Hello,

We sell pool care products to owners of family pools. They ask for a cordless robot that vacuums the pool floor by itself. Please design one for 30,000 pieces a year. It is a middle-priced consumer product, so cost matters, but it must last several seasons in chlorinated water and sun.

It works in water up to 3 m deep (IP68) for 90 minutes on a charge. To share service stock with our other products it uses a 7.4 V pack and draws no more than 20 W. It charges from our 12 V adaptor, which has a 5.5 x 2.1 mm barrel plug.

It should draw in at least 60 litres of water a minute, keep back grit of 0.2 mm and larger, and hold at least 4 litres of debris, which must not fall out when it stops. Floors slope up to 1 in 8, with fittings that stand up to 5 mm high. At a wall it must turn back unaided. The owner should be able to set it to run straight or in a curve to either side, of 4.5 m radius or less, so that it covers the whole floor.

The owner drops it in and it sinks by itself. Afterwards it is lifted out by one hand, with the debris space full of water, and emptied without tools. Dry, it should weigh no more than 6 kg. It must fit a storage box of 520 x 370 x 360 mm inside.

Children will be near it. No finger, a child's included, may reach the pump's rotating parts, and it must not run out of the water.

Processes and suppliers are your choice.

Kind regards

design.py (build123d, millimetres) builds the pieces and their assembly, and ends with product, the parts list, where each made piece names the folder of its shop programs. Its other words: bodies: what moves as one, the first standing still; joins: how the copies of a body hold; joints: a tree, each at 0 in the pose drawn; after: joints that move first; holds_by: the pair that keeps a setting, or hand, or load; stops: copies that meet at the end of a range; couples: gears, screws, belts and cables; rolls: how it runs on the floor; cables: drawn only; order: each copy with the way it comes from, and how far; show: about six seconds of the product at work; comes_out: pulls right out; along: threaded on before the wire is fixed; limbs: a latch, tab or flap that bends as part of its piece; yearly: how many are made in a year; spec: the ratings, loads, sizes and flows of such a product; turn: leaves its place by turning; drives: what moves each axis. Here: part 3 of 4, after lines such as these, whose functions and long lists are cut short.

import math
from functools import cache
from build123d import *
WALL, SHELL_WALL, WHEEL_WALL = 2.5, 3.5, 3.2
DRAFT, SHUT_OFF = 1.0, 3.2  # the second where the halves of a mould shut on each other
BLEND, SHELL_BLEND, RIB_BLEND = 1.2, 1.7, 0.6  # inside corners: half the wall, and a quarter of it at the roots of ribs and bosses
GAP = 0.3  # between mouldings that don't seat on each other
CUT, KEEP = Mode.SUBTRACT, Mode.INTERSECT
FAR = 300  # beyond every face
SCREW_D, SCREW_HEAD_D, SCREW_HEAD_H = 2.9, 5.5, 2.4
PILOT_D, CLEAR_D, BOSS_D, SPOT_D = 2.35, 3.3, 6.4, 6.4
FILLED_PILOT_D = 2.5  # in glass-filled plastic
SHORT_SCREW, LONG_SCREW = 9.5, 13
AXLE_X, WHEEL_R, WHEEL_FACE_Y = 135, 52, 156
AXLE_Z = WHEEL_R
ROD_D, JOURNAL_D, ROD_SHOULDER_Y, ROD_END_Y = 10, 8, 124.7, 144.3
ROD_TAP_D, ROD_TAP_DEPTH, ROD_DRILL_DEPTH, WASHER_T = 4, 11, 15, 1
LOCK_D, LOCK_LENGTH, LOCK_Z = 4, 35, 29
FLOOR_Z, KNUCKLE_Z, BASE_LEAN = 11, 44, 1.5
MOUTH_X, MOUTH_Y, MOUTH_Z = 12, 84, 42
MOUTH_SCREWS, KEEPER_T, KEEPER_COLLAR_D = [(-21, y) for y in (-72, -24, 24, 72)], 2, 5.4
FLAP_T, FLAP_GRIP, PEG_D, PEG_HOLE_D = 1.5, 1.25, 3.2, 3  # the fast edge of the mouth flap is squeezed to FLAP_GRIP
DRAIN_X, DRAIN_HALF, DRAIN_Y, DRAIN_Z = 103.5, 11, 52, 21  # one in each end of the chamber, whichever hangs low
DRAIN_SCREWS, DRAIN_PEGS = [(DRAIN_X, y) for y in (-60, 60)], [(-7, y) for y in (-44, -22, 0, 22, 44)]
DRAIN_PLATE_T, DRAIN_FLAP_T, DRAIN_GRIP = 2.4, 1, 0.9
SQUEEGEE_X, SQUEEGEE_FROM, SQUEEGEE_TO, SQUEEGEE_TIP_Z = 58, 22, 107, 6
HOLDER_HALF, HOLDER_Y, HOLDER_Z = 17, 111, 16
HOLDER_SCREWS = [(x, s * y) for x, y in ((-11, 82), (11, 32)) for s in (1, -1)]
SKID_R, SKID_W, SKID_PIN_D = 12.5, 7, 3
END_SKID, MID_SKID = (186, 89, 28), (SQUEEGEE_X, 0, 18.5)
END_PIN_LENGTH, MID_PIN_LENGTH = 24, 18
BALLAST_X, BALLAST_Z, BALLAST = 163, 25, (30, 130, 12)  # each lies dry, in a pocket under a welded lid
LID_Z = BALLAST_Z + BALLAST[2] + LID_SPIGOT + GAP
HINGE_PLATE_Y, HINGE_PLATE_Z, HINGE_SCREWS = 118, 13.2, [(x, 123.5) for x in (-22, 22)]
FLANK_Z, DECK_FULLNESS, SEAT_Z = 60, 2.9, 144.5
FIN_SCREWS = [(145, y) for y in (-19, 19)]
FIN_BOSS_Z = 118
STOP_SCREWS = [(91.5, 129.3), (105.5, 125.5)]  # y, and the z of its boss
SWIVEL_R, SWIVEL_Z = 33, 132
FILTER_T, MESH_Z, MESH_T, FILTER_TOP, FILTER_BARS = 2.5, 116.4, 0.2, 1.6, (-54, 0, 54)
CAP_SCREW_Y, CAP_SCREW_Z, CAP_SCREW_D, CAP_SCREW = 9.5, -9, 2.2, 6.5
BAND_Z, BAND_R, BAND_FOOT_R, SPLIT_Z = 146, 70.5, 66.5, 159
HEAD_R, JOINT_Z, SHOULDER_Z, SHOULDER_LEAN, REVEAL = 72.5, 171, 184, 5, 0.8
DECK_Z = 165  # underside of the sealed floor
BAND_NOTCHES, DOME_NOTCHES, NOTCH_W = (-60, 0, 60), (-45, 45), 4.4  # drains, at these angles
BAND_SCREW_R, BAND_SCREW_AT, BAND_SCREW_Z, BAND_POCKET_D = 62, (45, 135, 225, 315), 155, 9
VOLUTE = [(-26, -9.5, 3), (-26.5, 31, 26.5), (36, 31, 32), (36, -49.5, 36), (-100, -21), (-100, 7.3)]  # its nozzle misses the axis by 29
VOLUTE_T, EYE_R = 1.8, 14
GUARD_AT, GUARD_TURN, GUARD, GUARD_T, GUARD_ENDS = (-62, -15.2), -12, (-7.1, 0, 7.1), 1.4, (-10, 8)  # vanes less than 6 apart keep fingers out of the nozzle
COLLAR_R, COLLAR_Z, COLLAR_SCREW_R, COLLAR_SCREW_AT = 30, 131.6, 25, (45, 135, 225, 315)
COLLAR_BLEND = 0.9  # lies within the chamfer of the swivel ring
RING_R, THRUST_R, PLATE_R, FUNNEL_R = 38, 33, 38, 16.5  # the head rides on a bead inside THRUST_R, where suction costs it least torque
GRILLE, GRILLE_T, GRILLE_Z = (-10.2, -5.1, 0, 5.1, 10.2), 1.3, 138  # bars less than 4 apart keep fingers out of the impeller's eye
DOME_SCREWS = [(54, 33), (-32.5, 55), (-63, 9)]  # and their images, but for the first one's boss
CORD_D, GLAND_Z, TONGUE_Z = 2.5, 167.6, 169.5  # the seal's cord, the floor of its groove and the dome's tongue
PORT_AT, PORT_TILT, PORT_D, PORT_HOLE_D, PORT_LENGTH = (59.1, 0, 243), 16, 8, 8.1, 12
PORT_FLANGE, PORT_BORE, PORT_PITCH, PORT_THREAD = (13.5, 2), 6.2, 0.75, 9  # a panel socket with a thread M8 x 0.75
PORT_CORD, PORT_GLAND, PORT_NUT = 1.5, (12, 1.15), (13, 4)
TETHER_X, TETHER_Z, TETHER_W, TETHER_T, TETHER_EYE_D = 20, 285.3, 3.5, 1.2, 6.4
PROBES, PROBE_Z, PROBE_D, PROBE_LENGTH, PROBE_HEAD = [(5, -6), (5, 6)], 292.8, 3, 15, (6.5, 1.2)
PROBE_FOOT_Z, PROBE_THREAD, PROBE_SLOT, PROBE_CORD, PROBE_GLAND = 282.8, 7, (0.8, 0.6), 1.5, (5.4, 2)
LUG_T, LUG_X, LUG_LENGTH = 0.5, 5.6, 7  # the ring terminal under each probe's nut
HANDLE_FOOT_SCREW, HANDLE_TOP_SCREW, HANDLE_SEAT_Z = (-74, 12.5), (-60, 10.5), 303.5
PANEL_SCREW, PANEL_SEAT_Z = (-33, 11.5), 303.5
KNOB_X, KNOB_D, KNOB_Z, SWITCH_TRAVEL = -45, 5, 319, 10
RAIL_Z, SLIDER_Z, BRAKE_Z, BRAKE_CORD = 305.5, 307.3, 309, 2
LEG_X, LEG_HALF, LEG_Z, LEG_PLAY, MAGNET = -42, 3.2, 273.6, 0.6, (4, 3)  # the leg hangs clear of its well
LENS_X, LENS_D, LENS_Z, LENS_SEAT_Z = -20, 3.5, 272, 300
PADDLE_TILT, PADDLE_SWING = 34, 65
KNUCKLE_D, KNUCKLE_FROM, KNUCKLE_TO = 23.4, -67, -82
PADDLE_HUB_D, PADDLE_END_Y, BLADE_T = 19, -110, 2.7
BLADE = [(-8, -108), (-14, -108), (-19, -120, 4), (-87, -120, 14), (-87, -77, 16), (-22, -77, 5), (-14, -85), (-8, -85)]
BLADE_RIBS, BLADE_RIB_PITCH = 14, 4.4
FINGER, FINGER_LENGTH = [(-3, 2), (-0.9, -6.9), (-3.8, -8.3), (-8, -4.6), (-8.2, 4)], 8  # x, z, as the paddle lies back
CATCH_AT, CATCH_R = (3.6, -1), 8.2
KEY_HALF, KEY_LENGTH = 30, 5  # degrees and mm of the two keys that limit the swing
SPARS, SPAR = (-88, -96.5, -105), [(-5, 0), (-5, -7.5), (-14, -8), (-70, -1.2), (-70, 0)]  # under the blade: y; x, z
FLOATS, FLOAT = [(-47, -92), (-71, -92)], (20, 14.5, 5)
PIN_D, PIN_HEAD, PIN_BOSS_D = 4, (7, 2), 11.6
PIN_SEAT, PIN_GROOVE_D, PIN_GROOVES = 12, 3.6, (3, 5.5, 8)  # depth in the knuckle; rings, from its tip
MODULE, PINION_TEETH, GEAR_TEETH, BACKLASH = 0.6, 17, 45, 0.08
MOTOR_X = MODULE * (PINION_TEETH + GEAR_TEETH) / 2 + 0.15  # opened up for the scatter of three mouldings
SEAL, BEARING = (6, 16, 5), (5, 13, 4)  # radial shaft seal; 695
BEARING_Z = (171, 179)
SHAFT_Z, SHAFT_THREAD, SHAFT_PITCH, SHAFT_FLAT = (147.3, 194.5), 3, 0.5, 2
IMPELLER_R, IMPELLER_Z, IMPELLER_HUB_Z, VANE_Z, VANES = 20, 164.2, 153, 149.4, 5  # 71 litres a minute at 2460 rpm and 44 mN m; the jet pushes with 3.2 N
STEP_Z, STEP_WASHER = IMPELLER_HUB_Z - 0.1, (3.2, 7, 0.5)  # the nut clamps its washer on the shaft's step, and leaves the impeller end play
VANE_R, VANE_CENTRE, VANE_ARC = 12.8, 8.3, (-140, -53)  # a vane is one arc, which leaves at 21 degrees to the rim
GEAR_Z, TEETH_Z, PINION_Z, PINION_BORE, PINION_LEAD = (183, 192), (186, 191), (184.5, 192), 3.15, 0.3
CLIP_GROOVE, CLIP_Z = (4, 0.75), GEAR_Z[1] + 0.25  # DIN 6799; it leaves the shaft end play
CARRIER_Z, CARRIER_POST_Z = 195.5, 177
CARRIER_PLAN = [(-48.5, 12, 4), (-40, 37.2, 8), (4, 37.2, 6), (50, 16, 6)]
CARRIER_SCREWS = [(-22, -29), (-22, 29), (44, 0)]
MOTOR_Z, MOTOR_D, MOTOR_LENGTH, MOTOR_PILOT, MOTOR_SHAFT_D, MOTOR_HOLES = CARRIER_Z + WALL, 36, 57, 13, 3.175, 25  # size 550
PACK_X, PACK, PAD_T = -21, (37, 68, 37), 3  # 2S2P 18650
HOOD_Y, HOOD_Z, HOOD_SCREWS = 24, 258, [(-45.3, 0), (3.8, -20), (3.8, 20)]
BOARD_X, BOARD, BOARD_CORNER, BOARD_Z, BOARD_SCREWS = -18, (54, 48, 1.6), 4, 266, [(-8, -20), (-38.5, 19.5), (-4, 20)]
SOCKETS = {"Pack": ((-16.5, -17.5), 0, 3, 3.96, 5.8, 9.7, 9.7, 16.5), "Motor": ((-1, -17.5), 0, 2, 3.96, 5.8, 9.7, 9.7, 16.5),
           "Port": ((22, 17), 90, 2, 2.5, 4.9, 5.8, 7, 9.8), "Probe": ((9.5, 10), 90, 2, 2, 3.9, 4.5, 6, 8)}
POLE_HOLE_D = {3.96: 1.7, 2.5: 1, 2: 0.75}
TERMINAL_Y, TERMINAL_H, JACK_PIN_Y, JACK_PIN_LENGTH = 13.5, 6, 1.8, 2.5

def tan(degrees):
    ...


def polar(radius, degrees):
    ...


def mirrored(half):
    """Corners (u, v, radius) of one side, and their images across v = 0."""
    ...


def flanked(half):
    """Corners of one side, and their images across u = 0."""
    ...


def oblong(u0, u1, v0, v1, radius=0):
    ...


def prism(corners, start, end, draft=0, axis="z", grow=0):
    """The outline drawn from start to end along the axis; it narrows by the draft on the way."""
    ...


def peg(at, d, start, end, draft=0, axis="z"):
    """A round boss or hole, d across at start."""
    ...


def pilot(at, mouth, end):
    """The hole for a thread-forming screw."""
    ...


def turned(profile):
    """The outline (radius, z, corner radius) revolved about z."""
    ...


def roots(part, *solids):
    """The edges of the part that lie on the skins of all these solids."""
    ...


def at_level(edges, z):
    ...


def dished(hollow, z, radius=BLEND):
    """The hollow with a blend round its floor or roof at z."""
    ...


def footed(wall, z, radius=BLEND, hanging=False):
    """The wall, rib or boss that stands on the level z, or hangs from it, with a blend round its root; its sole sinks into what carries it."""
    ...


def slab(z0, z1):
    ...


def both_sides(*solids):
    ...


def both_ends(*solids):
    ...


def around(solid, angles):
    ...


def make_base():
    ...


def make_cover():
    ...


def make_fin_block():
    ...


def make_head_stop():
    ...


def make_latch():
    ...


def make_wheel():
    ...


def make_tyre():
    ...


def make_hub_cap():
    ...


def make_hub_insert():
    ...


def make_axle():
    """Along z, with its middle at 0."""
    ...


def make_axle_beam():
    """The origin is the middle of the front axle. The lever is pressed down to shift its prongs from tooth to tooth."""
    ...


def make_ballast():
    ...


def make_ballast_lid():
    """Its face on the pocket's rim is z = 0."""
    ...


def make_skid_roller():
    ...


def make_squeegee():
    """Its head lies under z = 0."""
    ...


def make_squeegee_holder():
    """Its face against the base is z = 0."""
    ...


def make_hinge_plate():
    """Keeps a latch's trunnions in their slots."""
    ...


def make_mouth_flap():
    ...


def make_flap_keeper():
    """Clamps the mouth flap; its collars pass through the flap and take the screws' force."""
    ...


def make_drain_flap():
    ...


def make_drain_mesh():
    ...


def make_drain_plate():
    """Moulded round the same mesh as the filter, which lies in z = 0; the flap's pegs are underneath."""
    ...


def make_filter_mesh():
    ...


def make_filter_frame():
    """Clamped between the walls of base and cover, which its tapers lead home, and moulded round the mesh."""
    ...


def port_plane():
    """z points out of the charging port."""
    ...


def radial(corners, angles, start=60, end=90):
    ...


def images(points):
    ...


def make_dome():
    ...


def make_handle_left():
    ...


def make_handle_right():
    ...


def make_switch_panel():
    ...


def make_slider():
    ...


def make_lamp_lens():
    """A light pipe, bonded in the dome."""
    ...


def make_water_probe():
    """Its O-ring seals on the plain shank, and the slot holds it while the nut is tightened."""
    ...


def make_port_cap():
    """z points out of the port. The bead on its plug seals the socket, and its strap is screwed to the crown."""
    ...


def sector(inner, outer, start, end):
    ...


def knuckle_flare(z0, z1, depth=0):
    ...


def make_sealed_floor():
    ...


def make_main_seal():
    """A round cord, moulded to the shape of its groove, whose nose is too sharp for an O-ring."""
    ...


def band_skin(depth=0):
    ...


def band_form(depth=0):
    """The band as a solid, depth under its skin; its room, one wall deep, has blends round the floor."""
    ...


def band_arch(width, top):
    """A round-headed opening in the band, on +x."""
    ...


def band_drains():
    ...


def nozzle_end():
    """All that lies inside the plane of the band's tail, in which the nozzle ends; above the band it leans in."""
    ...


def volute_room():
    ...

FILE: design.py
def make_pump_housing():
    floor = BAND_Z + WALL
    with BuildPart() as housing:
        add([band_form(), knuckle_flare(floor, SPLIT_Z)])
        add([band_form(WALL), knuckle_flare(floor + WALL, SPLIT_Z, WALL), slab(SPLIT_Z - 0.5, FAR)], mode=CUT)
        arches = prism(oblong(-6, 6, BAND_SCREW_Z - 5, BAND_SCREW_Z + 1), BAND_SCREW_R + 3.2, 80, axis="x") - band_arch(BAND_POCKET_D, BAND_SCREW_Z - 0.2)
        add(around(arches & band_skin(), BAND_SCREW_AT))
        # volute and nozzle, the collar that turns in the cover, and its bosses
        add(footed(prism(VOLUTE, DECK_Z, floor, -0.6, grow=VOLUTE_T), floor, 0.8) & band_form(WALL / 2))
        add(prism(VOLUTE, DECK_Z, floor - 1, -0.6, grow=VOLUTE_T) & nozzle_end())
        add(volute_room(), mode=CUT)
        add([footed(Location(GUARD_AT, GUARD_TURN) * prism(oblong(*GUARD_ENDS, y - GUARD_T / 2, y + GUARD_T / 2), DECK_Z - GAP, floor, -0.55), floor, RIB_BLEND) for y in GUARD])
        add(footed(peg((0, 0), 2 * COLLAR_R, BAND_Z, COLLAR_Z, 0.55) - peg((0, 0), 2 * (COLLAR_R - WALL), BAND_Z, COLLAR_Z, -0.55), BAND_Z, COLLAR_BLEND, hanging=True))
        add([footed(peg(polar(COLLAR_SCREW_R, a), BOSS_D - 0.4, COLLAR_Z, BAND_Z, -DRAFT), BAND_Z, RIB_BLEND, hanging=True) for a in COLLAR_SCREW_AT])
        add([peg((0, 0), 2 * EYE_R, BAND_Z, floor), *(pilot(polar(COLLAR_SCREW_R, a), COLLAR_Z, BAND_Z) for a in COLLAR_SCREW_AT)], mode=CUT)
        add([peg(polar(BAND_SCREW_R, a), CLEAR_D, BAND_SCREW_Z, SPLIT_Z) for a in BAND_SCREW_AT], mode=CUT)
        add(peg((0, SPLIT_Z), KNUCKLE_D + 0.8, KNUCKLE_FROM + 0.5, KNUCKLE_TO, axis="y"), mode=CUT)
        add(prism(oblong(-5, 5, SPLIT_Z - 5, FAR), KNUCKLE_FROM + 3, KNUCKLE_FROM, axis="y"), mode=CUT)
        add([*band_drains(), *radial(oblong(-NOTCH_W / 2, NOTCH_W / 2, SPLIT_Z - 2, FAR), BAND_NOTCHES)], mode=CUT)
    return housing.part


def make_swivel_ring():
    bore, foot = COLLAR_R + 0.25, SWIVEL_Z + 0.3
    outside = [SWIVEL_R + 0.03 + (z - SWIVEL_Z + 1) * tan(0.55) for z in (foot + 0.6, SEAT_Z)]
    with BuildPart() as ring:
        add(turned([(bore - 0.13, foot), (outside[0] - 0.5, foot), (outside[0], foot + 0.6), (outside[1], SEAT_Z), (RING_R, SEAT_Z), (RING_R, BAND_Z - 0.4),
                    (THRUST_R + 0.4, BAND_Z - 0.4), (THRUST_R, BAND_Z), (bore + 0.7, BAND_Z), (bore, BAND_Z - 0.7)]))
    return ring.part


def make_bottom_plate():
    """Traps the cover under the head, and leads the water through a grille into the impeller's eye."""
    under, top = COLLAR_Z - WALL, BAND_Z - 0.2
    with BuildPart() as plate:
        add([prism(oblong(-FAR, FAR, y - GRILLE_T / 2, y + GRILLE_T / 2), top, GRILLE_Z, 0.6) for y in GRILLE])
        add(peg((0, 0), 2 * EYE_R + 3.2, GRILLE_Z, top), mode=KEEP)
        add(turned([(PLATE_R, under), (PLATE_R, COLLAR_Z), (FUNNEL_R + 1.9, COLLAR_Z, 2), (EYE_R + 2.2, top), (EYE_R, top), (FUNNEL_R, under, 4.2)]))
        add([peg(polar(COLLAR_SCREW_R, a), CLEAR_D, under, COLLAR_Z) for a in COLLAR_SCREW_AT], mode=CUT)
    return plate.part


def flatted_bore(d, start, end):
    """Fits the shaft's flat in its middle, and has draft toward both ends."""
    middle, flat = (start + end) / 2, SHAFT_FLAT + (d - BEARING[0]) / 2
    return [(peg((0, 0), d, middle, z, -0.55) & prism(oblong(-d, flat, -d, d), middle, z, -0.55)).solid() for z in (start, end)]


def make_impeller():
    """Five vanes, curved back against its clockwise turn."""
    disc = IMPELLER_Z - 2

    def vane(z, thickness):
        ends = math.degrees(thickness / 2 / VANE_R)
        angles = (VANE_ARC[0] + 4 - ends, sum(VANE_ARC) / 2, VANE_ARC[1] - 4 + ends)
        sides = [[Vector(VANE_CENTRE, 0, z) + Vector(*polar(VANE_R + s * thickness / 2, a)) for a in angles] for s in (1, -1)]
        return Wire([Edge.make_three_point_arc(*sides[0]), Edge.make_line(sides[0][2], sides[1][2]), Edge.make_three_point_arc(*sides[1][::-1]), Edge.make_line(sides[1][0], sides[0][0])])

    with BuildPart() as impeller:
        add(turned([(0, IMPELLER_HUB_Z), (4.8, IMPELLER_HUB_Z), (5.3, disc, 1), (IMPELLER_R, disc), (IMPELLER_R, IMPELLER_Z), (0, IMPELLER_Z)]))
        add(around(footed(Solid.make_loft([vane(disc, 1.8), vane(VANE_Z, 1.3)], ruled=True), disc, RIB_BLEND, hanging=True), [360 * k / VANES for k in range(VANES)]))
        add(ring(2 * IMPELLER_R, 4 * IMPELLER_R, IMPELLER_Z), mode=CUT)
        add(flatted_bore(BEARING[0] + 0.04, IMPELLER_HUB_Z, IMPELLER_Z), mode=CUT)
    return impeller.part


def shaft_profile():
    """Radius and z, from the threaded end up."""
    (z0, z1), thread, r, seal = SHAFT_Z, SHAFT_THREAD / 2, BEARING[0] / 2, SEAL[0] / 2
    (groove, wide), relief, run_out = CLIP_GROOVE, thread - 0.7 * SHAFT_PITCH, STEP_Z - 2 * SHAFT_PITCH
    return [(thread - 0.4, z0), (thread, z0 + 0.4), (thread, run_out), (relief, run_out), (relief, STEP_Z), (r - 0.3, STEP_Z), (r, STEP_Z + 0.3), (r, IMPELLER_Z),
            (seal - 0.15, IMPELLER_Z), (seal, IMPELLER_Z + 0.5), (seal, BEARING_Z[0]), (r, BEARING_Z[0]), (r, CLIP_Z), (groove / 2, CLIP_Z),
            (groove / 2, CLIP_Z + wide), (r, CLIP_Z + wide), (r, z1 - 0.4), (r - 0.4, z1)]


def make_pump_shaft():
    with BuildPart() as shaft:
        add(turned([(0, SHAFT_Z[0]), *shaft_profile(), (0, SHAFT_Z[1])]))
        add([prism(oblong(SHAFT_FLAT, 4, -4, 4), z0, z1) for z0, z1 in ((STEP_Z - 1, IMPELLER_Z), (GEAR_Z[0], SHAFT_Z[1]))], mode=CUT)
    return shaft.part


def toothed(teeth, start, end):
    """An involute spur wheel, 20 degrees, with a tooth on +x."""
    pitch = MODULE * teeth / 2
    base, tip, root = polar(pitch, 20)[0], pitch + MODULE, pitch - 1.25 * MODULE
    roll = lambda r: math.degrees(math.sqrt(max((r / base) ** 2 - 1, 0)) - math.acos(min(base / r, 1)))
    half = lambda r: 90 / teeth - math.degrees(BACKLASH / 2 / pitch) + roll(pitch) - roll(r)
    low, edges = max(base, root), []
    for k in range(teeth):
        at = lambda r, side, turn=0: Vector(*polar(r, 360 * (k + turn) / teeth + side * half(r)), start)
        rise, fall = ([at(r, side) for r in (low, (low + tip) / 2, tip)] for side in (-1, 1))
        edges += [Edge.make_three_point_arc(*rise), Edge.make_line(rise[2], fall[2]), Edge.make_three_point_arc(*fall[::-1])]
        gap = [fall[0], *([at(root, 1), at(root, -1, 1)] if root < base else []), at(low, -1, 1)]
        edges += [Edge.make_line(a, b) for a, b in zip(gap, gap[1:])]
    return Solid.extrude(Face(Wire(edges)), (0, 0, end - start))


def make_pump_gear():
    z0, z1 = TEETH_Z
    with BuildPart() as gear:
        add(toothed(GEAR_TEETH, z0, z1))
        add([peg((0, 0), 21, z0, z0 + 1.4, 5), peg((0, 0), 21, z1, z1 - 1.4, 5)], mode=CUT)
        add(turned([(0, GEAR_Z[0]), (3.4, GEAR_Z[0]), (4.8, GEAR_Z[0] + 1.2), (5, (z0 + z1) / 2), (4.8, GEAR_Z[1]), (0, GEAR_Z[1])]))
        add(flatted_bore(BEARING[0] + 0.04, *GEAR_Z), mode=CUT)
    return gear.part


def make_pinion():
    with BuildPart() as pinion:
        add(toothed(PINION_TEETH, 0, PINION_Z[1] - PINION_Z[0]))
        with Locations((0, 0, PINION_Z[1] - PINION_Z[0])):
            CounterSinkHole(PINION_BORE / 2, PINION_BORE / 2 + PINION_LEAD, counter_sink_angle=90)
    return pinion.part


def make_motor_carrier():
    """A plate on three hollow legs, which holds the motor and the pack."""
    top, (wide, long, _) = MOTOR_Z, PACK
    with BuildPart() as carrier:
        add(prism(mirrored(CARRIER_PLAN), CARRIER_Z, top))
        add([peg(p, SPOT_D + 3.8, CARRIER_Z, CARRIER_POST_Z - 2, DRAFT) for p in CARRIER_SCREWS])
        add([peg(p, BOSS_D - 0.4, CARRIER_Z, top - 9.5, DRAFT) for p in HOOD_SCREWS])
        add(both_sides(prism(oblong(PACK_X - 9, PACK_X + 9, long / 2 + 0.4, long / 2 + 2.4), top, top + 10, DRAFT)))
        add([*(peg(p, SPOT_D + 0.4, top, CARRIER_POST_Z + 2, DRAFT) for p in CARRIER_SCREWS), *(peg(p, CLEAR_D, CARRIER_POST_Z, top) for p in CARRIER_SCREWS)], mode=CUT)
        add([peg(p, BOSS_D - 0.2, CARRIER_POST_Z, CARRIER_POST_Z - 2, -4) for p in CARRIER_SCREWS], mode=CUT)
        add([peg(p, FILLED_PILOT_D, top, top - 10, 0.55) for p in HOOD_SCREWS], mode=CUT)
        add([peg((MOTOR_X, 0), MOTOR_PILOT + 0.1, CARRIER_Z, top), *(peg((MOTOR_X, s * MOTOR_HOLES / 2), 3.4, CARRIER_Z, top) for s in (1, -1))], mode=CUT)
    return carrier.part


def hood_form(depth=0):
    half = PACK[0] / 2 + 2.8 - depth
    return prism(oblong(PACK_X - half, PACK_X + half, -2 * HOOD_Y, 2 * HOOD_Y), MOTOR_Z - bool(depth), HOOD_Z - depth, 0.55)


def hood_ends(grow=0):
    """All that lies between the hood's open ends, which lean so that the mould can shut across them."""
    return prism(oblong(-FAR, FAR, -HOOD_Y, HOOD_Y), HOOD_Z, MOTOR_Z - 1, -SHUT_OFF, grow=grow)


def make_pack_hood():
    """Holds the pack down on its foam, and carries the board."""
    press = MOTOR_Z + PACK[2] + 0.7 * PAD_T
    back, front = PACK_X - PACK[0] / 2 - 1, PACK_X + PACK[0] / 2 + 1
    (back_x, _), _, (front_x, y) = HOOD_SCREWS
    ribs = [prism(oblong(back, front, y - 0.9, y + 0.9), press, HOOD_Z - 1, -0.55) for y in (-10, 10)]
    bridge = dished(hood_form(2), HOOD_Z - 2, 1)
    with BuildPart() as room:
        add(bridge.cut(*ribs))
        fillet([e for rib in ribs for e in roots(room.part, rib, bridge) if e.center().Z > press + 0.1], RIB_BLEND)
    with BuildPart() as hood:
        add(hood_form() & hood_ends())
        add([prism(oblong(back_x - 3.2, back, -5, 5, 1), MOTOR_Z, MOTOR_Z + 2), *both_sides(prism(oblong(front, front_x + 3.4, y - 3.5, y + 3.5, 1), MOTOR_Z, MOTOR_Z + 2))])
        fillet([e for e in at_level(roots(hood.part, hood_form()), MOTOR_Z + 2) if e.center().X > PACK_X], RIB_BLEND)
        add(room.part, mode=CUT)
        add([footed(peg(p, BOSS_D - 0.6, BOARD_Z, HOOD_Z, -DRAFT), HOOD_Z, RIB_BLEND) & prism(oblong(back - 1.2, front + 1.2, -FAR, FAR), 0, FAR) for p in BOARD_SCREWS])
        add([*(pilot(p, BOARD_Z, HOOD_Z - 0.7) for p in BOARD_SCREWS), *(peg(p, CLEAR_D, MOTOR_Z, MOTOR_Z + 2) for p in HOOD_SCREWS)], mode=CUT)
    return hood.part


def pack_pad_plan():
    return oblong(-14, 14, -16, 16, 3)


def make_pack_pad():
    with BuildPart() as pad:
        add(prism(pack_pad_plan(), 0, PAD_T))
    return pad.part


def pole_places(name):
    poles, pitch = SOCKETS[name][2:4]
    return [pitch * (k - (poles - 1) / 2) for k in range(poles)]

def socket_holes(name):
    """Place and size of the holes for a socket's pins and, on the large ones, its polarising peg."""
    places, pitch = pole_places(name), SOCKETS[name][3]
    return [*(((x, 0), POLE_HOLE_D[pitch]) for x in places), *([((places[0] - 1.5, 3.4), 1.45)] if pitch > 3 else [])]


def make_control_board():
    wide, long, thick = BOARD
    with BuildPart() as board:
        add(prism(oblong(-wide / 2, wide / 2, -long / 2, long / 2, BOARD_CORNER), 0, thick))
        add([peg((x - BOARD_X, y), 3.2, 0, thick) for x, y in BOARD_SCREWS], mode=CUT)
        for name, (at, turn, *_) in SOCKETS.items():
            add([Location(at, turn) * peg(p, d, 0, thick) for p, d in socket_holes(name)], mode=CUT)
    return board.part


def paddle_hollows():
    """The cored inside of the hub, and the bore for the side pin."""
    inner = KNUCKLE_TO - GAP
    core = peg((0, 0), PADDLE_HUB_D - 3.8, inner + KEY_LENGTH + 1, PADDLE_END_Y + 4, 0.55, axis="y") - peg((0, 0), PIN_D + 3.8, inner, PADDLE_END_Y, -0.55, axis="y")
    return [core, peg((0, 0), PIN_D + 0.8, PADDLE_END_Y, inner, 0.55, axis="y"),
            peg((0, 0), PIN_HEAD[0] + 0.9, PADDLE_END_Y - FINGER_LENGTH - 1, PADDLE_END_Y + PIN_HEAD[1] + 0.2, axis="y")]


def float_plan(at=(0, 0)):
    long, wide, _ = FLOAT
    return oblong(at[0] - long / 2, at[0] + long / 2, at[1] - wide / 2, at[1] + wide / 2, 6)


def make_paddle():
    """It turns about y; the blade lies along -x."""
    inner, face = KNUCKLE_TO - GAP, BLADE_T / 2
    tip = PADDLE_END_Y - FINGER_LENGTH
    finger = prism(FINGER, PADDLE_END_Y, tip, 0.6, axis="y") - peg(CATCH_AT, 2 * CATCH_R, PADDLE_END_Y, tip, -0.55, axis="y")
    with BuildPart() as ribs:
        add([prism(oblong(x - 0.7, x + 0.7, -FAR, 0), face - 0.2, face + 0.5) for x in (-21 - BLADE_RIB_PITCH * k for k in range(BLADE_RIBS))])
        add(prism(BLADE, 0, 5, grow=-2), mode=KEEP)
        add([prism(float_plan(p), 0, 5, grow=0.25) for p in FLOATS], mode=CUT)
    with BuildPart() as paddle:
        add(peg((0, 0), PADDLE_HUB_D, inner, PADDLE_END_Y, axis="y"))
        add(prism(BLADE, -face, face))
        add(ribs.part)
        add(finger.rotate(Axis.Y, -PADDLE_TILT))
        key = prism(sector(7, 11, -KEY_HALF, KEY_HALF), inner - 1, inner + KEY_LENGTH, 0.6, axis="y") & peg((0, 0), PADDLE_HUB_D - 0.2, inner - 1, inner + 6, DRAFT, axis="y")
        add(both_ends(key.solid()))
        add([prism(SPAR, y - 2, y + 2, axis="y") & prism(oblong(-FAR, 0, y - 1, y + 1), 0, -10, DRAFT) for y in SPARS])
        add(paddle_hollows(), mode=CUT)
    return paddle.part


def make_paddle_float():
    """A cap that is welded onto the blade and shuts in air."""
    with BuildPart() as cap:
        add(prism(float_plan(), 0, FLOAT[2], 4))
        fillet(cap.faces().sort_by(Axis.Z)[-1].edges(), 3)
        add(prism(float_plan(), 0, FLOAT[2] - 1.8, 12, grow=-1.3), mode=CUT)
    return cap.part


def side_pin_blank():
    """Radius and z, from its head."""
    (head, high), r, length = PIN_HEAD, PIN_D / 2, KNUCKLE_TO + PIN_SEAT - PADDLE_END_Y
    return [(0, 0), (head / 2 - 0.4, 0), (head / 2, 0.4), (head / 2, high), (r, high), (r, length - 0.6), (r - 0.4, length), (0, length)]


def side_pin_grooves():
    length = side_pin_blank()[-1][1]
    return [(length - z - 1.2, length - z) for z in PIN_GROOVES]


def make_side_pin():
    """It is driven home in the knuckle, which sets the paddle's end play."""
    with BuildPart() as pin:
        add(turned(side_pin_blank()))
        add([turned(oblong(PIN_GROOVE_D / 2, PIN_D, *groove)) for groove in side_pin_grooves()], mode=CUT)
    return pin.part


def pan_screw(d, length, head_d, head_h, point):
    """A cross-recessed pan head screw; the origin is under its head."""
    r, tip = d / 2, (0.3 if point > 1 else d / 2 - point)
    with BuildPart() as screw:
        add(turned([(0, -length), (tip, -length), (r, point - length), (r, 0), (head_d / 2, 0), (head_d / 2, head_h, 0.5 * head_h), (0, head_h)]))
        add(around(prism(flanked([(0.15 * d, 0.35 * head_h), (0.5 * d, head_h)]), -0.1 * d, 0.1 * d, axis="y"), (0, 90)), mode=CUT)
    return screw.part


def make_screw():
    return pan_screw(SCREW_D, SHORT_SCREW, SCREW_HEAD_D, SCREW_HEAD_H, 0.8 * SCREW_D)


def make_dome_screw():
    return pan_screw(SCREW_D, LONG_SCREW, SCREW_HEAD_D, SCREW_HEAD_H, 0.8 * SCREW_D)


def make_cap_screw():
    return pan_screw(CAP_SCREW_D, CAP_SCREW, 4.2, 1.8, 0.8 * CAP_SCREW_D)


def make_axle_screw():
    return pan_screw(ROD_TAP_D, 10, 8, 3.1, 0.45)


def make_motor_screw():
    return pan_screw(3, 6, 5.6, 2.4, 0.35)


def ring(bore, outside, height, edge=0):
    """Stands on z = 0; edge is the chamfer of its outside."""
    r, wide = bore / 2, outside / 2
    rim = [(wide - edge, 0), (wide, edge), (wide, height - edge), (wide - edge, height)] if edge else [(wide, 0), (wide, height)]
    with BuildPart() as part:
        add(turned([(r, 0), *rim, (r, height)]))
    return part.part


def make_wheel_washer():
    return ring(4.3, 12, WASHER_T)


def grooved_pin(d, length, swell):
    r, wide = d / 2, (d + swell) / 2
    with BuildPart() as pin:
        add(turned([(0, 0), (r - 0.3, 0), (r, 0.3), (r, length / 2), (wide, length / 2 + 0.5), (wide, length - 0.3), (r - 0.3, length), (0, length)]))
    return pin.part


def make_locking_pin():
    return grooved_pin(LOCK_D, LOCK_LENGTH, 0.08)


def make_end_skid_pin():
    return grooved_pin(SKID_PIN_D, END_PIN_LENGTH, 0.04)


def make_mid_skid_pin():
    return ring(0, SKID_PIN_D, MID_PIN_LENGTH, 0.3)


def make_inner_ring():
    return ring(BEARING[0], 7.6, BEARING[2])


def make_outer_ring():
    return ring(8.1, *BEARING[1:], 0.3)


def make_magnet():
    return ring(0, *MAGNET, 0.2)


def make_shaft_seal():
    """Its sprung lip faces the water, below."""
    r, wide, high = SEAL[0] / 2, SEAL[1] / 2, SEAL[2]
    with BuildPart() as seal:
        add(turned([(r, high), (r + 0.5, high - 0.9), (r + 0.5, 2.2), (r, 1.2), (r + 0.5, 0.4), (r + 2, 0.4), (r + 2, high - 1.5), (wide - 1.3, high - 1.5),
                    (wide - 1.3, 0), (wide, 0), (wide, high - 0.5), (wide - 0.5, high)]))
    return seal.part


def make_circlip():
    with BuildPart() as clip:
        add(ring(CLIP_GROOVE[0], 9, 0.7))
        add(prism(mirrored([(0, 1.67), (2, 1.67), (5, 2.6)]), 0, 1), mode=CUT)
    return clip.part


def hex_nut(thread, across, height, collar=0):
    """Stands on z = 0; a lock nut has a collar above its flats."""
    with BuildPart() as nut:
        with BuildSketch():
            RegularPolygon(across / 2, 6, major_radius=False)
        extrude(amount=height)
        if collar:
            add(turned([(0, height), (across / 2 - 0.15, height), (across / 2 - 0.15, height + collar, 0.5), (0, height + collar)]))
        Hole(thread / 2)
    return nut.part


def make_impeller_nut():
    return hex_nut(SHAFT_THREAD, 5.5, 2.4, 1.6)


def make_probe_nut():
    return hex_nut(PROBE_D, 5.5, 2.4)


def make_port_nut():
    return hex_nut(PORT_D, *PORT_NUT)


def make_impeller_washer():
    return ring(*STEP_WASHER)


def make_ring_terminal():
    """Its ring lies under z = 0, and its barrel is bent down."""
    with BuildPart() as terminal:
        add([peg((0, 0), 6, 0, -LUG_T), prism(oblong(0, LUG_X + 1.1, -1.3, 1.3), 0, -LUG_T)])
        add([prism(oblong(LUG_X + 1.1 - LUG_T, LUG_X + 1.1, -1.3, 1.3), 0, 3.5 - LUG_LENGTH), peg((LUG_X, 0), 2.1, 4.5 - LUG_LENGTH, -LUG_LENGTH)])
        add(peg((0, 0), PROBE_D + 0.2, 0, -LUG_T), mode=CUT)
    return terminal.part


def o_ring(bore, cord):
    with BuildPart() as seal:
        Torus((bore + cord) / 2, cord / 2)
    return seal.part


def make_friction_ring():
    return o_ring(KNOB_D, BRAKE_CORD)


def make_port_seal():
    return o_ring(PORT_D, PORT_CORD)


def make_probe_seal():
    return o_ring(PROBE_D, PROBE_CORD)


def make_motor_case():
    """Its face is z = 0, and the shaft comes out below."""
    r, bore, top = MOTOR_D / 2, MOTOR_SHAFT_D / 2 + 0.03, MOTOR_LENGTH
    with BuildPart() as case:
        add(turned([(bore, -4), (MOTOR_PILOT / 2, -4, 0.8), (MOTOR_PILOT / 2, 0), (r, 0, 1.5), (r, top), (MOTOR_PILOT / 2, top), (MOTOR_PILOT / 2, top + 4, 0.8), (bore, top + 4),
                    (bore, top - 3), (r - 1.2, top - 3), (r - 1.2, 41), (12, 41), (12, 6), (9, 6), (9, 2), (bore, 2)]))
        add(both_sides(prism(oblong(-2.4, 2.4, TERMINAL_Y - 0.3, TERMINAL_Y + 0.3), top, top + TERMINAL_H)))
        add(both_sides(peg((0, MOTOR_HOLES / 2), 3, 0, 5)), mode=CUT)
    return case.part


def make_motor_rotor():
    r, top = MOTOR_SHAFT_D / 2, MOTOR_LENGTH
    end = PINION_Z[0] - MOTOR_Z
    with BuildPart() as rotor:
        add(turned([(0, end), (r - 0.3, end), (r, end + 0.3), (r, 2.2), (3, 2.2), (3, 4), (8, 4, 2), (8, 8), (11.5, 8), (11.5, 39), (8, 39), (8, 44, 2), (4, 44), (4, top - 3.2),
                    (r, top - 3.2), (r, top + 5), (0, top + 5)]))
    return rotor.part


def make_battery_pack():
    """Four 18650 cells along y, in a sleeve."""
    wide, long, high = PACK
    with BuildPart() as pack:
        add(prism(oblong(-wide / 2, wide / 2, 0, high, wide / 4), -long / 2, long / 2, axis="y"))
        fillet(pack.faces().filter_by(Axis.Y).edges(), 1.5)
    return pack.part


def make_charging_socket():
    """For a 5.5 x 2.1 barrel plug; z points out of the port, and the groove under its flange takes an O-ring."""
    r, bore, (flange, high), (gland, deep) = PORT_D / 2, PORT_BORE / 2, PORT_FLANGE, PORT_GLAND
    with BuildPart() as socket:
        add(turned([(0, -PORT_LENGTH), (r - 0.6, -PORT_LENGTH), (r - 0.6, -PORT_THREAD), (r, -PORT_THREAD), (r, deep), (gland / 2, deep), (gland / 2, 0), (flange / 2, 0), (flange / 2, high),
                    (bore + 0.4, high), (bore, high - 0.4), (bore, high - 10), (1, high - 10), (1, high - 1.8, 0.8), (0, high - 1.8)]))
        add([peg((s * JACK_PIN_Y, 0), 1.2, -PORT_LENGTH, -PORT_LENGTH - JACK_PIN_LENGTH) for s in (1, -1)])
    return socket.part


def connector(name, plug):
    """A shrouded header with a keyway, or its plug; the poles lie along x, and the board is z = 0."""
    extra, wide, high, mated = SOCKETS[name][4:]
    half = pole_places(name)[-1] + extra / 2
    body, key = oblong(-half, half, -wide / 2, wide / 2), oblong(-1, 1, 0, wide / 2)
    posts = [peg((x, 0), 0.8, 1.5, high - 1) for x in pole_places(name)]
    with BuildPart() as part:
        if plug:
            add([prism(body, 1.5, mated, grow=-0.75), prism(key, 1.55, mated, grow=-0.05), prism(body, high + 0.3, high + 1.3)])
            add(posts, mode=CUT)
        else:
            add(prism(body, 0, high))
            add([prism(body, 1.5, high, grow=-0.7), prism(key, 1.5, high)], mode=CUT)
            add([*posts, *(peg(p, d - 0.15, 0, -BOARD[2] - 1.5) for p, d in socket_holes(name))])
    return part.part


def make_pack_socket():
    return connector("Pack", False)


def make_pack_plug():
    return connector("Pack", True)


def make_motor_socket():
    return connector("Motor", False)


def make_motor_plug():
    return connector("Motor", True)


def make_port_socket():
    return connector("Port", False)


def make_port_plug():
    return connector("Port", True)


def make_probe_socket():
    return connector("Probe", False)


def make_probe_plug():
    return connector("Probe", True)


def upward(x, y, z):
    """A screw that is driven from below."""
    return Location((x, y, z), (180, 0, 0))


def socket_place(name):
    (x, y), turn = SOCKETS[name][:2]
    return Location((BOARD_X + x, y, BOARD_Z + BOARD[2]), (0, 0, turn))


ENDS = [Rot(0, 0, 0), Rot(0, 0, 180)]
WHEELS = {"front right": (1, -1), "front left": (1, 1), "rear right": (-1, -1), "rear left": (-1, 1)}
SKIDS = {**{name: (sx * END_SKID[0], sy * END_SKID[1], END_SKID[2]) for name, (sx, sy) in WHEELS.items()},
         "front middle": MID_SKID, "rear middle": (-MID_SKID[0], *MID_SKID[1:])}
END_PIN_Y = END_SKID[1] - SKID_W / 2 - 3.2

if __name__ == "__main__":
    hubs = [Pos(sx * AXLE_X, sy * WHEEL_FACE_Y, AXLE_Z) * Rot(0, 0, 90 + 90 * sy) * Rot(90, 0, 0) for sx, sy in WHEELS.values()]
    rod_end = ROD_END_Y - WHEEL_FACE_Y
    on_paddle = Pos(0, 0, SPLIT_Z) * Rot(0, PADDLE_TILT, 0)
    on_port, on_motor = Location(port_plane()), Pos(MOTOR_X, 0, MOTOR_Z)
    fin_block, head_stop, latch, hinge_plate = make_fin_block(), make_head_stop(), make_latch(), make_hinge_plate()
    wheel, tyre, hub_cap, hub_insert = make_wheel(), make_tyre(), make_hub_cap(), make_hub_insert()
    axle, ballast, skid_roller, squeegee, holder = make_axle(), make_ballast(), make_skid_roller(), make_squeegee(), make_squeegee_holder()
    paddle_float, probe, inner_ring, outer_ring = make_paddle_float(), make_water_probe(), make_inner_ring(), make_outer_ring()
    ballast_lid, drain_plate, drain_mesh, drain_flap = make_ballast_lid(), make_drain_plate(), make_drain_mesh(), make_drain_flap()
    probe_seal, probe_nut, terminal = make_probe_seal(), make_probe_nut(), make_ring_terminal()
    screw, dome_screw, cap_screw = make_screw(), make_dome_screw(), make_cap_screw()
    axle_screw, motor_screw, washer = make_axle_screw(), make_motor_screw(), make_wheel_washer()
    locking_pin, end_pin, mid_pin = make_locking_pin(), make_end_skid_pin(), make_mid_skid_pin()

    assembly = Compound(children=[
        Location() * make_base(),  # Base-1
        Pos(0, 0, MOUTH_Z) * make_mouth_flap(),  # Mouth flap-1
        Pos(0, 0, MOUTH_Z) * make_flap_keeper(),  # Flap keeper-1
        *[Pos(x, y, MOUTH_Z + FLAP_GRIP + KEEPER_T) * screw for x, y in MOUTH_SCREWS],  # Keeper screw
        *[end * Pos(DRAIN_X, 0, DRAIN_Z + DRAIN_PLATE_T / 2) * drain_plate for end in ENDS],  # Drain plate
        *[end * Pos(DRAIN_X, 0, DRAIN_Z + DRAIN_PLATE_T / 2) * drain_mesh for end in ENDS],  # Drain mesh
        *[end * Pos(DRAIN_X, 0, DRAIN_Z - DRAIN_FLAP_T) * drain_flap for end in ENDS],  # Drain flap
        *[end * Pos(x, y, DRAIN_Z + DRAIN_PLATE_T) * screw for end in ENDS for x, y in DRAIN_SCREWS],  # Drain screw
        *[end * Pos(SQUEEGEE_X, 0, HOLDER_Z) * holder for end in ENDS],  # Squeegee holder
        *[end * Pos(SQUEEGEE_X, s * (SQUEEGEE_FROM + SQUEEGEE_TO) / 2, HOLDER_Z) * squeegee for end in ENDS for s in (1, -1)],  # Squeegee
        *[end * upward(SQUEEGEE_X + x, y, HOLDER_Z - WALL) * screw for end in ENDS for x, y in HOLDER_SCREWS],  # Holder screw
        *[Location(at, (90, 0, 0)) * skid_roller for at in SKIDS.values()],  # Skid roller
        *[Location((sx * END_SKID[0], sy * END_PIN_Y, END_SKID[2]), (-90 * sy, 0, 0)) * end_pin for sx, sy in WHEELS.values()],  # End skid pin
        *[end * Location((MID_SKID[0], MID_PIN_LENGTH / 2, MID_SKID[2]), (90, 0, 0)) * mid_pin for end in ENDS],  # Middle skid pin
        *[end * Pos(BALLAST_X, 0, BALLAST_Z) * ballast for end in ENDS],  # Ballast
        *[end * Pos(BALLAST_X, 0, LID_Z) * ballast_lid for end in ENDS],  # Ballast lid
        Pos(AXLE_X, 0, AXLE_Z) * make_axle_beam(),  # Axle beam-1
        *[end * Location((AXLE_X, 0, AXLE_Z), (90, 0, 0)) * axle for end in ENDS],  # Axle
        *[end * Pos(AXLE_X, 0, LOCK_Z) * locking_pin for end in ENDS],  # Locking pin
        *[hub * wheel for hub in hubs],  # Wheel
        *[hub * tyre for hub in hubs],  # Tyre
        *[hub * Pos(0, 0, rod_end) * washer for hub in hubs],  # Wheel washer
        *[hub * Pos(0, 0, rod_end + WASHER_T) * axle_screw for hub in hubs],  # Axle screw
        *[hub * hub_cap for hub in hubs],  # Hub cap
        *[hub * hub_insert for hub in hubs],  # Hub insert
        *[hub * Pos(0, CAP_SCREW_Y, CAP_SCREW_Z + 1.5) * cap_screw for hub in hubs],  # Cap screw
        *[end * latch for end in ENDS],  # Latch
        *[end * hinge_plate for end in ENDS],  # Hinge plate
        *[end * upward(x, y, FLOOR_Z + SCREW_HEAD_H) * screw for end in ENDS for x, y in HINGE_SCREWS],  # Hinge screw
        Pos(0, 0, MESH_Z) * make_filter_frame(),  # Filter frame-1
        Pos(0, 0, MESH_Z) * make_filter_mesh(),  # Filter mesh-1
        Location() * make_cover(),  # Top cover-1
        *[end * fin_block for end in ENDS],  # Fin block
        *[end * upward(x, y, FIN_BOSS_Z - WALL) * screw for end in ENDS for x, y in FIN_SCREWS],  # Fin screw
        *[end * head_stop for end in ENDS],  # Head stop
        *[end * upward(0, y, z - WALL) * screw for end in ENDS for y, z in STOP_SCREWS],  # Stop screw
        Location() * make_swivel_ring(),  # Swivel ring-1
        Location() * make_bottom_plate(),  # Bottom plate-1
        *[upward(*polar(COLLAR_SCREW_R, a), COLLAR_Z - WALL) * dome_screw for a in COLLAR_SCREW_AT],  # Collar screw
        Location() * make_pump_housing(),  # Pump housing-1
        *[upward(*polar(BAND_SCREW_R, a), BAND_SCREW_Z) * screw for a in BAND_SCREW_AT],  # Band screw
        Location() * make_sealed_floor(),  # Sealed floor-1
        *[Pos(0, 0, z) * outer_ring for z in BEARING_Z],  # Bearing outer ring
        *[Pos(0, 0, z) * inner_ring for z in BEARING_Z],  # Bearing inner ring
        Pos(0, 0, DECK_Z) * make_shaft_seal(),  # Shaft seal-1
        Location() * make_pump_shaft(),  # Pump shaft-1
        Location() * make_impeller(),  # Impeller-1
        upward(0, 0, STEP_Z) * make_impeller_washer(),  # Impeller washer-1
        upward(0, 0, STEP_Z - STEP_WASHER[2]) * make_impeller_nut(),  # Impeller nut-1
        Location() * make_pump_gear(),  # Pump gear-1
        Pos(0, 0, CLIP_Z) * make_circlip(),  # Circlip-1
        Location() * make_motor_carrier(),  # Motor carrier-1
        *[Pos(x, y, CARRIER_POST_Z + 2) * screw for x, y in CARRIER_SCREWS],  # Carrier screw
        on_motor * make_motor_case(),  # Motor case-1
        on_motor * make_motor_rotor(),  # Motor rotor-1
        Pos(MOTOR_X, 0, PINION_Z[0]) * make_pinion(),  # Pinion-1
        *[upward(MOTOR_X, s * MOTOR_HOLES / 2, CARRIER_Z) * motor_screw for s in (1, -1)],  # Motor screw
        Pos(PACK_X, 0, MOTOR_Z) * make_battery_pack(),  # Battery pack-1
        Pos(PACK_X, 0, MOTOR_Z + PACK[2]) * make_pack_pad(),  # Pack pad-1
        Location() * make_pack_hood(),  # Pack hood-1
        *[Pos(x, y, MOTOR_Z + 2) * screw for x, y in HOOD_SCREWS],  # Hood screw
        Pos(BOARD_X, 0, BOARD_Z) * make_control_board(),  # Control board-1
        *[Pos(x, y, BOARD_Z + BOARD[2]) * screw for x, y in BOARD_SCREWS],  # Board screw
        socket_place("Pack") * make_pack_socket(),  # Pack socket-1
        socket_place("Pack") * make_pack_plug(),  # Pack plug-1
        socket_place("Motor") * make_motor_socket(),  # Motor socket-1
        socket_place("Motor") * make_motor_plug(),  # Motor plug-1
        socket_place("Port") * make_port_socket(),  # Port socket-1
        socket_place("Port") * make_port_plug(),  # Port plug-1
        socket_place("Probe") * make_probe_socket(),  # Probe socket-1
        socket_place("Probe") * make_probe_plug(),  # Probe plug-1
        Pos(0, 0, (GLAND_Z + TONGUE_Z) / 2) * make_main_seal(),  # Main seal-1
        Location() * make_dome(),  # Dome-1
        *[upward(x, y, DECK_Z + WALL) * dome_screw for x, y in images(DOME_SCREWS)],  # Dome screw
        Location() * make_handle_left(),  # Left handle half-1
        Location() * make_handle_right(),  # Right handle half-1
        *[upward(x, y, SHOULDER_Z - WALL) * screw for x, y in images([HANDLE_FOOT_SCREW])],  # Handle screw
        Location() * make_switch_panel(),  # Switch panel-1
        *[Pos(x, y, PANEL_SEAT_Z + 1.6) * screw for x, y in images([PANEL_SCREW, HANDLE_TOP_SCREW])],  # Panel screw
        Location() * make_slider(),  # Slider-1
        Pos(LEG_X, 0, LEG_Z + 0.2) * make_magnet(),  # Magnet-1
        Pos(KNOB_X, 0, (SLIDER_Z + BRAKE_Z) / 2) * make_friction_ring(),  # Friction ring-1
        Pos(LENS_X, 0, 0) * make_lamp_lens(),  # Lamp lens-1
        *[Pos(x, y, PROBE_Z) * probe for x, y in PROBES],  # Water probe
        *[Pos(x, y, PROBE_Z - PROBE_GLAND[1] / 2) * probe_seal for x, y in PROBES],  # Probe seal
        *[Pos(x, y, PROBE_FOOT_Z) * terminal for x, y in PROBES],  # Ring terminal
        *[upward(x, y, PROBE_FOOT_Z - LUG_T) * probe_nut for x, y in PROBES],  # Probe nut
        on_port * make_charging_socket(),  # Charging socket-1
        on_port * Pos(0, 0, PORT_GLAND[1] / 2) * make_port_seal(),  # Port seal-1
        on_port * upward(0, 0, -WALL) * make_port_nut(),  # Port nut-1
        on_port * make_port_cap(),  # Port cap-1
        Pos(TETHER_X, 0, TETHER_Z + TETHER_T) * cap_screw,  # Tether screw-1
        on_paddle * make_paddle(),  # Paddle-1
        *[on_paddle * Pos(x, y, BLADE_T / 2) * paddle_float for x, y in FLOATS],  # Paddle float
        Location((0, PADDLE_END_Y, SPLIT_Z), (-90, 0, 0)) * make_side_pin(),  # Side pin-1
    ])


def copies(name, first, last=None):
    """Name-1 to Name-first, or Name-first to Name-last."""
    return [f"{name}-{k}" for k in (range(first, last + 1) if last else range(1, first + 1))]


def made(folder, material, finish):
    return {"folder": folder, "material": material, "finish": finish}


def put(names, way=None, travel=0):
    step = {"put": [names] if isinstance(names, str) else names}
    return {**step, "from": list(way), "travel": travel} if way else step


def group(name, *steps):
    return {"group": name, "steps": list(steps)}


def hinge(name, on, moves, at, axis, **more):
    return {"name": name, "type": "hinge", "on": on, "moves": moves, "at": list(at), "axis": list(axis), **more}


def pole(name, k):
    """Where a lead leaves its plug."""
    return list((socket_place(name) * Pos(pole_places(name)[k], 0, SOCKETS[name][-1])).position)


def curl(start, heading, radius, sweep=180, up=1):
    """Points of a lead that leaves start upward (or downward) and bends toward the heading."""
    out = Vector(*polar(radius, heading))
    return [tuple(Vector(start) + out * (1 - polar(1, a)[0]) + Vector(0, 0, up * polar(radius, a)[1])) for a in range(45, sweep + 1, 45)]


def loop(start, heading, radius):
    return [start, *curl(start, heading, radius, up=-1)]


def lead(d, colour, start, leaving, *between, end, arriving):
    return {"d": d, "finish": f"{colour} plastic", "through": [["head", list(start), list(leaving)], *(["head", list(p)] for p in between), ["head", list(end), list(arriving)]]}


def wheel_steps(k, name, side):
    out = (0, side, 0)
    return [group(f"{name} wheel", put(f"Wheel-{k}"), put(f"Tyre-{k}", out, 35)), put(f"@{name} wheel", out, 30), put(f"Wheel washer-{k}", out, 15), put(f"Axle screw-{k}", out, 25),
            group(f"{name} cap", put(f"Hub cap-{k}"), put(f"Hub insert-{k}", out, 5)), put(f"@{name} cap", out, 15), put(f"Cap screw-{k}", out, 16)]


def drain_steps(k, name):
    return [group(f"{name} drain", put(f"Drain mesh-{k}"), put(f"Drain plate-{k}", UP, 10), put(f"Drain flap-{k}", DOWN, 6)), put(f"@{name} drain", UP, 105)]


def squeegee_steps(k, name):
    return [group(f"{name} skid", put(f"Skid roller-{k + 4}"), put(f"Middle skid pin-{k}", (0, 1, 0), 20)), put(f"@{name} skid", DOWN, 30),
            group(f"{name} squeegees", put(f"Squeegee holder-{k}"), put(copies("Squeegee", 2 * k - 1, 2 * k), UP, 15)), put(f"@{name} squeegees", DOWN, 20)]


WHITE, SLATE, LIME, STEEL = "#f3f3f1 plastic", "#263445 plastic", "#c6d616 plastic", "stainless steel"
UP, DOWN, ACROSS = (0, 0, 1), (0, 0, -1), (0, 1, 0)
TAPPING = {"bought": f"TAPPING {SCREW_D}x{SHORT_SCREW}", "material": "stainless steel 316", "finish": STEEL}
MOTOR = "brushed DC motor RS-550 7.4 V 20 W 6600 rpm, with suppression capacitors"
PLUGS = {"Pack": "JST VH 3-pole 10 A", "Motor": "JST VH 2-pole 10 A", "Port": "JST XH 2-pole 3 A", "Probe": "JST PH 2-pole 2 A"}
SIDES = {"left": 1, "right": -1}
PORT_WAY, PORT_IN = tuple(port_plane().z_dir), tuple(-port_plane().z_dir)
MOTOR_TOP = MOTOR_Z + MOTOR_LENGTH + TERMINAL_H
DRAIN_ROOT = DRAIN_PEGS[0][0] + 3  # where a drain flap bends
TURNS = 720

product = {
    "name": "Cordless pool floor cleaning robot",
    "yearly": 30000,
    "pieces": {
        "Base": made("base", "ASA", SLATE),
        "Mouth flap": made("mouth_flap", "silicone", "grey rubber"),
        "Flap keeper": made("flap_keeper", "PP", SLATE),
        "Drain plate": made("drain_plate", "PP", SLATE),
        "Drain flap": made("drain_flap", "silicone", "grey rubber"),
        "Squeegee holder": made("squeegee_holder", "ASA", SLATE),
        "Squeegee": made("squeegee", "TPE", "black rubber"),
        "Skid roller": made("skid_roller", "acetal (POM)", LIME),
        "Ballast": made("ballast", "mild steel S235", "zinc steel"),
        "Ballast lid": made("ballast_lid", "ASA", SLATE),
        "Axle beam": made("axle_beam", "acetal (POM)", LIME),
        "Axle": made("axle", "stainless steel 316", STEEL),
        "Wheel": made("wheel", "ASA", WHITE),
        "Tyre": made("tyre", "TPE", SLATE),
        "Hub cap": made("hub_cap", "ASA", WHITE),
        "Hub insert": made("hub_insert", "ASA", LIME),
        "Latch": made("latch", "acetal (POM)", SLATE),
        "Hinge plate": made("hinge_plate", "ASA", SLATE),
        "Filter frame": made("filter_frame", "PP", WHITE),
        "Top cover": made("cover", "ASA", WHITE),
        "Fin block": made("fin_block", "ASA", WHITE),
        "Head stop": made("head_stop", "acetal (POM)", SLATE),
        "Swivel ring": made("swivel_ring", "acetal (POM)", WHITE),
        "Bottom plate": made("bottom_plate", "acetal (POM)", WHITE),
        "Pump housing": made("pump_housing", "ASA", LIME),
        "Sealed floor": made("sealed_floor", "ASA", WHITE),
        "Pump shaft": {**made("pump_shaft", "stainless steel 316", STEEL),
                       "threads": [{"male": True, "d": SHAFT_THREAD, "pitch": SHAFT_PITCH, "from": [0, 0, SHAFT_Z[0]], "to": [0, 0, STEP_Z - 2 * SHAFT_PITCH]}]},
        "Impeller": made("impeller", "PP-GF30", "black plastic"),
        "Pump gear": made("pump_gear", "acetal (POM)", "white plastic"),
        "Pinion": made("pinion", "brass C360", "brass"),
        "Motor carrier": made("motor_carrier", "PA6-GF30", "black plastic"),
        "Pack hood": made("pack_hood", "ABS V0", "black plastic"),
        "Pack pad": made("pack_pad", "foam", "black rubber"),
        "Control board": made("control_board", "FR4", "green plastic"),
        "Main seal": made("main_seal", "silicone", "grey rubber"),  # 50 Shore A
        "Dome": made("dome", "ASA", WHITE),
        "Left handle half": made("handle_left", "ASA", WHITE),
        "Right handle half": made("handle_right", "ASA", WHITE),
        "Switch panel": made("switch_panel", "ASA", SLATE),
        "Slider": made("slider", "ASA", LIME),
        "Lamp lens": made("lamp_lens", "PC", "clear"),
        "Water probe": {**made("water_probe", "stainless steel 316", STEEL),
                        "threads": [{"male": True, "d": PROBE_D, "pitch": 0.5, "from": [0, 0, -PROBE_LENGTH], "to": [0, 0, PROBE_THREAD - PROBE_LENGTH]}]},
        "Port cap": made("port_cap", "TPE", WHITE),
        "Paddle": made("paddle", "PP", "clear"),
        "Paddle float": made("paddle_float", "PP", LIME),
        "Side pin": made("side_pin", "stainless steel 316", STEEL),
        **{f"{name} screw": TAPPING for name in ("Keeper", "Drain", "Holder", "Hinge", "Fin", "Stop", "Band", "Carrier", "Hood", "Board", "Handle", "Panel")},
        **{f"{name} screw": {**TAPPING, "bought": f"TAPPING {SCREW_D}x{LONG_SCREW}"} for name in ("Dome", "Collar")},
        **{f"{name} screw": {**TAPPING, "bought": f"TAPPING {CAP_SCREW_D}x{CAP_SCREW}"} for name in ("Cap", "Tether")},
        "Axle screw": {**TAPPING, "bought": "ISO7045 M4x10"},  # this and the next with a patch of thread locker
        "Motor screw": {"bought": "ISO7045 M3x6"},
        "Wheel washer": {**TAPPING, "bought": "large washer ISO 7093 M4, A4", "grams": 0.8},
        "Locking pin": {**TAPPING, "bought": f"half-length grooved pin ISO 8741 {LOCK_D} x {LOCK_LENGTH}, A4", "grams": 3.5},
        "End skid pin": {**TAPPING, "bought": f"half-length grooved pin ISO 8741 {SKID_PIN_D} x {END_PIN_LENGTH}, A4", "grams": 1.3},
        "Middle skid pin": {**TAPPING, "bought": f"ISO2338 {SKID_PIN_D}x{MID_PIN_LENGTH}"},
        "Impeller washer": {**TAPPING, "bought": f"ISO7089 M{SHAFT_THREAD}"},
        "Impeller nut": {**TAPPING, "bought": f"ISO10511 M{SHAFT_THREAD}"},
        "Probe nut": {**TAPPING, "bought": f"ISO4032 M{PROBE_D}"},
        "Port nut": {"bought": f"ISO4035 M{PORT_D}x{PORT_PITCH}"},
        "Ring terminal": {"bought": "crimp ring terminal M3, 90 degrees, tinned brass, 28-22 AWG", "material": "brass C260", "finish": "steel", "grams": 0.3},
        "Circlip": {"bought": "DIN6799 4"},
        "Bearing outer ring": {"bought": "BEARING 695"},
        "Bearing inner ring": {"bought": "BEARING 695"},
        "Magnet": {"bought": f"MAGNET {MAGNET[0]}x{MAGNET[1]}"},
        "Friction ring": {"bought": f"ORING {KNOB_D}x{BRAKE_CORD}", "material": "rubber EPDM"},
        "Port seal": {"bought": f"ORING {PORT_D}x{PORT_CORD}", "material": "rubber EPDM"},
        "Probe seal": {"bought": f"ORING {PROBE_D}x{PROBE_CORD}", "material": "rubber EPDM"},
        "Shaft seal": {"bought": "radial shaft seal 6 x 16 x 5, double lip, NBR, stainless spring", "material": "rubber NBR", "finish": "black rubber", "grams": 1.5},
        "Filter mesh": {"bought": "woven filter mesh 150 um, stainless 316", "material": "stainless steel 316", "finish": STEEL, "grams": 20},
        "Drain mesh": {"bought": "strip of woven filter mesh 150 um, stainless 316", "material": "stainless steel 316", "finish": STEEL, "grams": 0.8},
        "Motor case": {"bought": MOTOR, "material": "steel", "finish": "zinc steel", "grams": 150,
                       "threads": [{"male": False, "d": 3, "pitch": 0.5, "from": [0, s * MOTOR_HOLES / 2, 0], "to": [0, s * MOTOR_HOLES / 2, 5]} for s in (1, -1)]},
        "Motor rotor": {"bought": MOTOR, "material": "steel", "finish": "steel", "grams": 75},
        "Battery pack": {"bought": "lithium-ion battery pack 2S2P 18650, 7.4 V 4000 mAh, with protection board and thermistor", "finish": "blue plastic", "grams": 195},
        "Charging socket": {"bought": "potted DC panel socket 5.5 x 2.1, M8 x 0.75, IP68, 24 V 2 A, gold-plated contacts", "material": "PBT-GF30", "finish": "black plastic", "grams": 3,
                            "threads": [{"male": True, "d": PORT_D, "pitch": PORT_PITCH, "from": [0, 0, -PORT_THREAD], "to": [0, 0, 0]}]},
        **{f"{name} {part}": {"bought": f"{kind} {word}", "finish": "white plastic", "grams": 1}
           for name, kind in PLUGS.items() for part, word in (("socket", "header connector with tinned brass pins"), ("plug", "plug connector with crimp terminals"))},
    },

    "bodies": {
        "base": ["Base-1"],
        "front axle": ["Axle beam-1", "Axle-1", "Locking pin-1", *copies("Wheel washer", 2), *copies("Axle screw", 2)],
        **{f"{name} wheel": [f"{piece}-{k}" for piece in ("Wheel", "Tyre", "Hub cap", "Hub insert", "Cap screw")] for k, name in enumerate(WHEELS, 1)},
        **{f"{name} skid": [f"Skid roller-{k}"] for k, name in enumerate(SKIDS, 1)},
        **{f"{name} latch": [f"Latch-{k}"] for k, name in enumerate(SIDES, 1)},
        "cover": ["Top cover-1", "Swivel ring-1", *copies("Fin block", 2), *copies("Fin screw", 4), *copies("Head stop", 2), *copies("Stop screw", 4)],
        "head": [*(f"{name}-1" for name in ("Sealed floor", "Pump housing", "Bottom plate", "Shaft seal", "Motor carrier", "Motor case", "Battery pack", "Pack pad", "Pack hood", "Control board",
                                            "Main seal", "Dome", "Left handle half", "Right handle half", "Switch panel", "Lamp lens", "Side pin",
                                            "Charging socket", "Port seal", "Port nut", "Port cap", "Tether screw")),
                 *(f"{name} {part}-1" for name in PLUGS for part in ("socket", "plug")),
                 *(copy for name in ("Bearing outer ring", "Water probe", "Probe seal", "Ring terminal", "Probe nut") for copy in copies(name, 2)),
                 *(copy for name, count in (("Collar", 4), ("Band", 4), ("Carrier", 3), ("Motor", 2), ("Hood", 3), ("Board", 3), ("Dome", 6), ("Handle", 2), ("Panel", 4))
                   for copy in copies(f"{name} screw", count))],
        "impeller": ["Pump shaft-1", "Impeller-1", "Impeller washer-1", "Impeller nut-1", "Pump gear-1", "Circlip-1", *copies("Bearing inner ring", 2)],
        "rotor": ["Motor rotor-1", "Pinion-1"],
        "paddle": ["Paddle-1", *copies("Paddle float", 2)],
        "slider": ["Slider-1", "Magnet-1", "Friction ring-1"],
    },
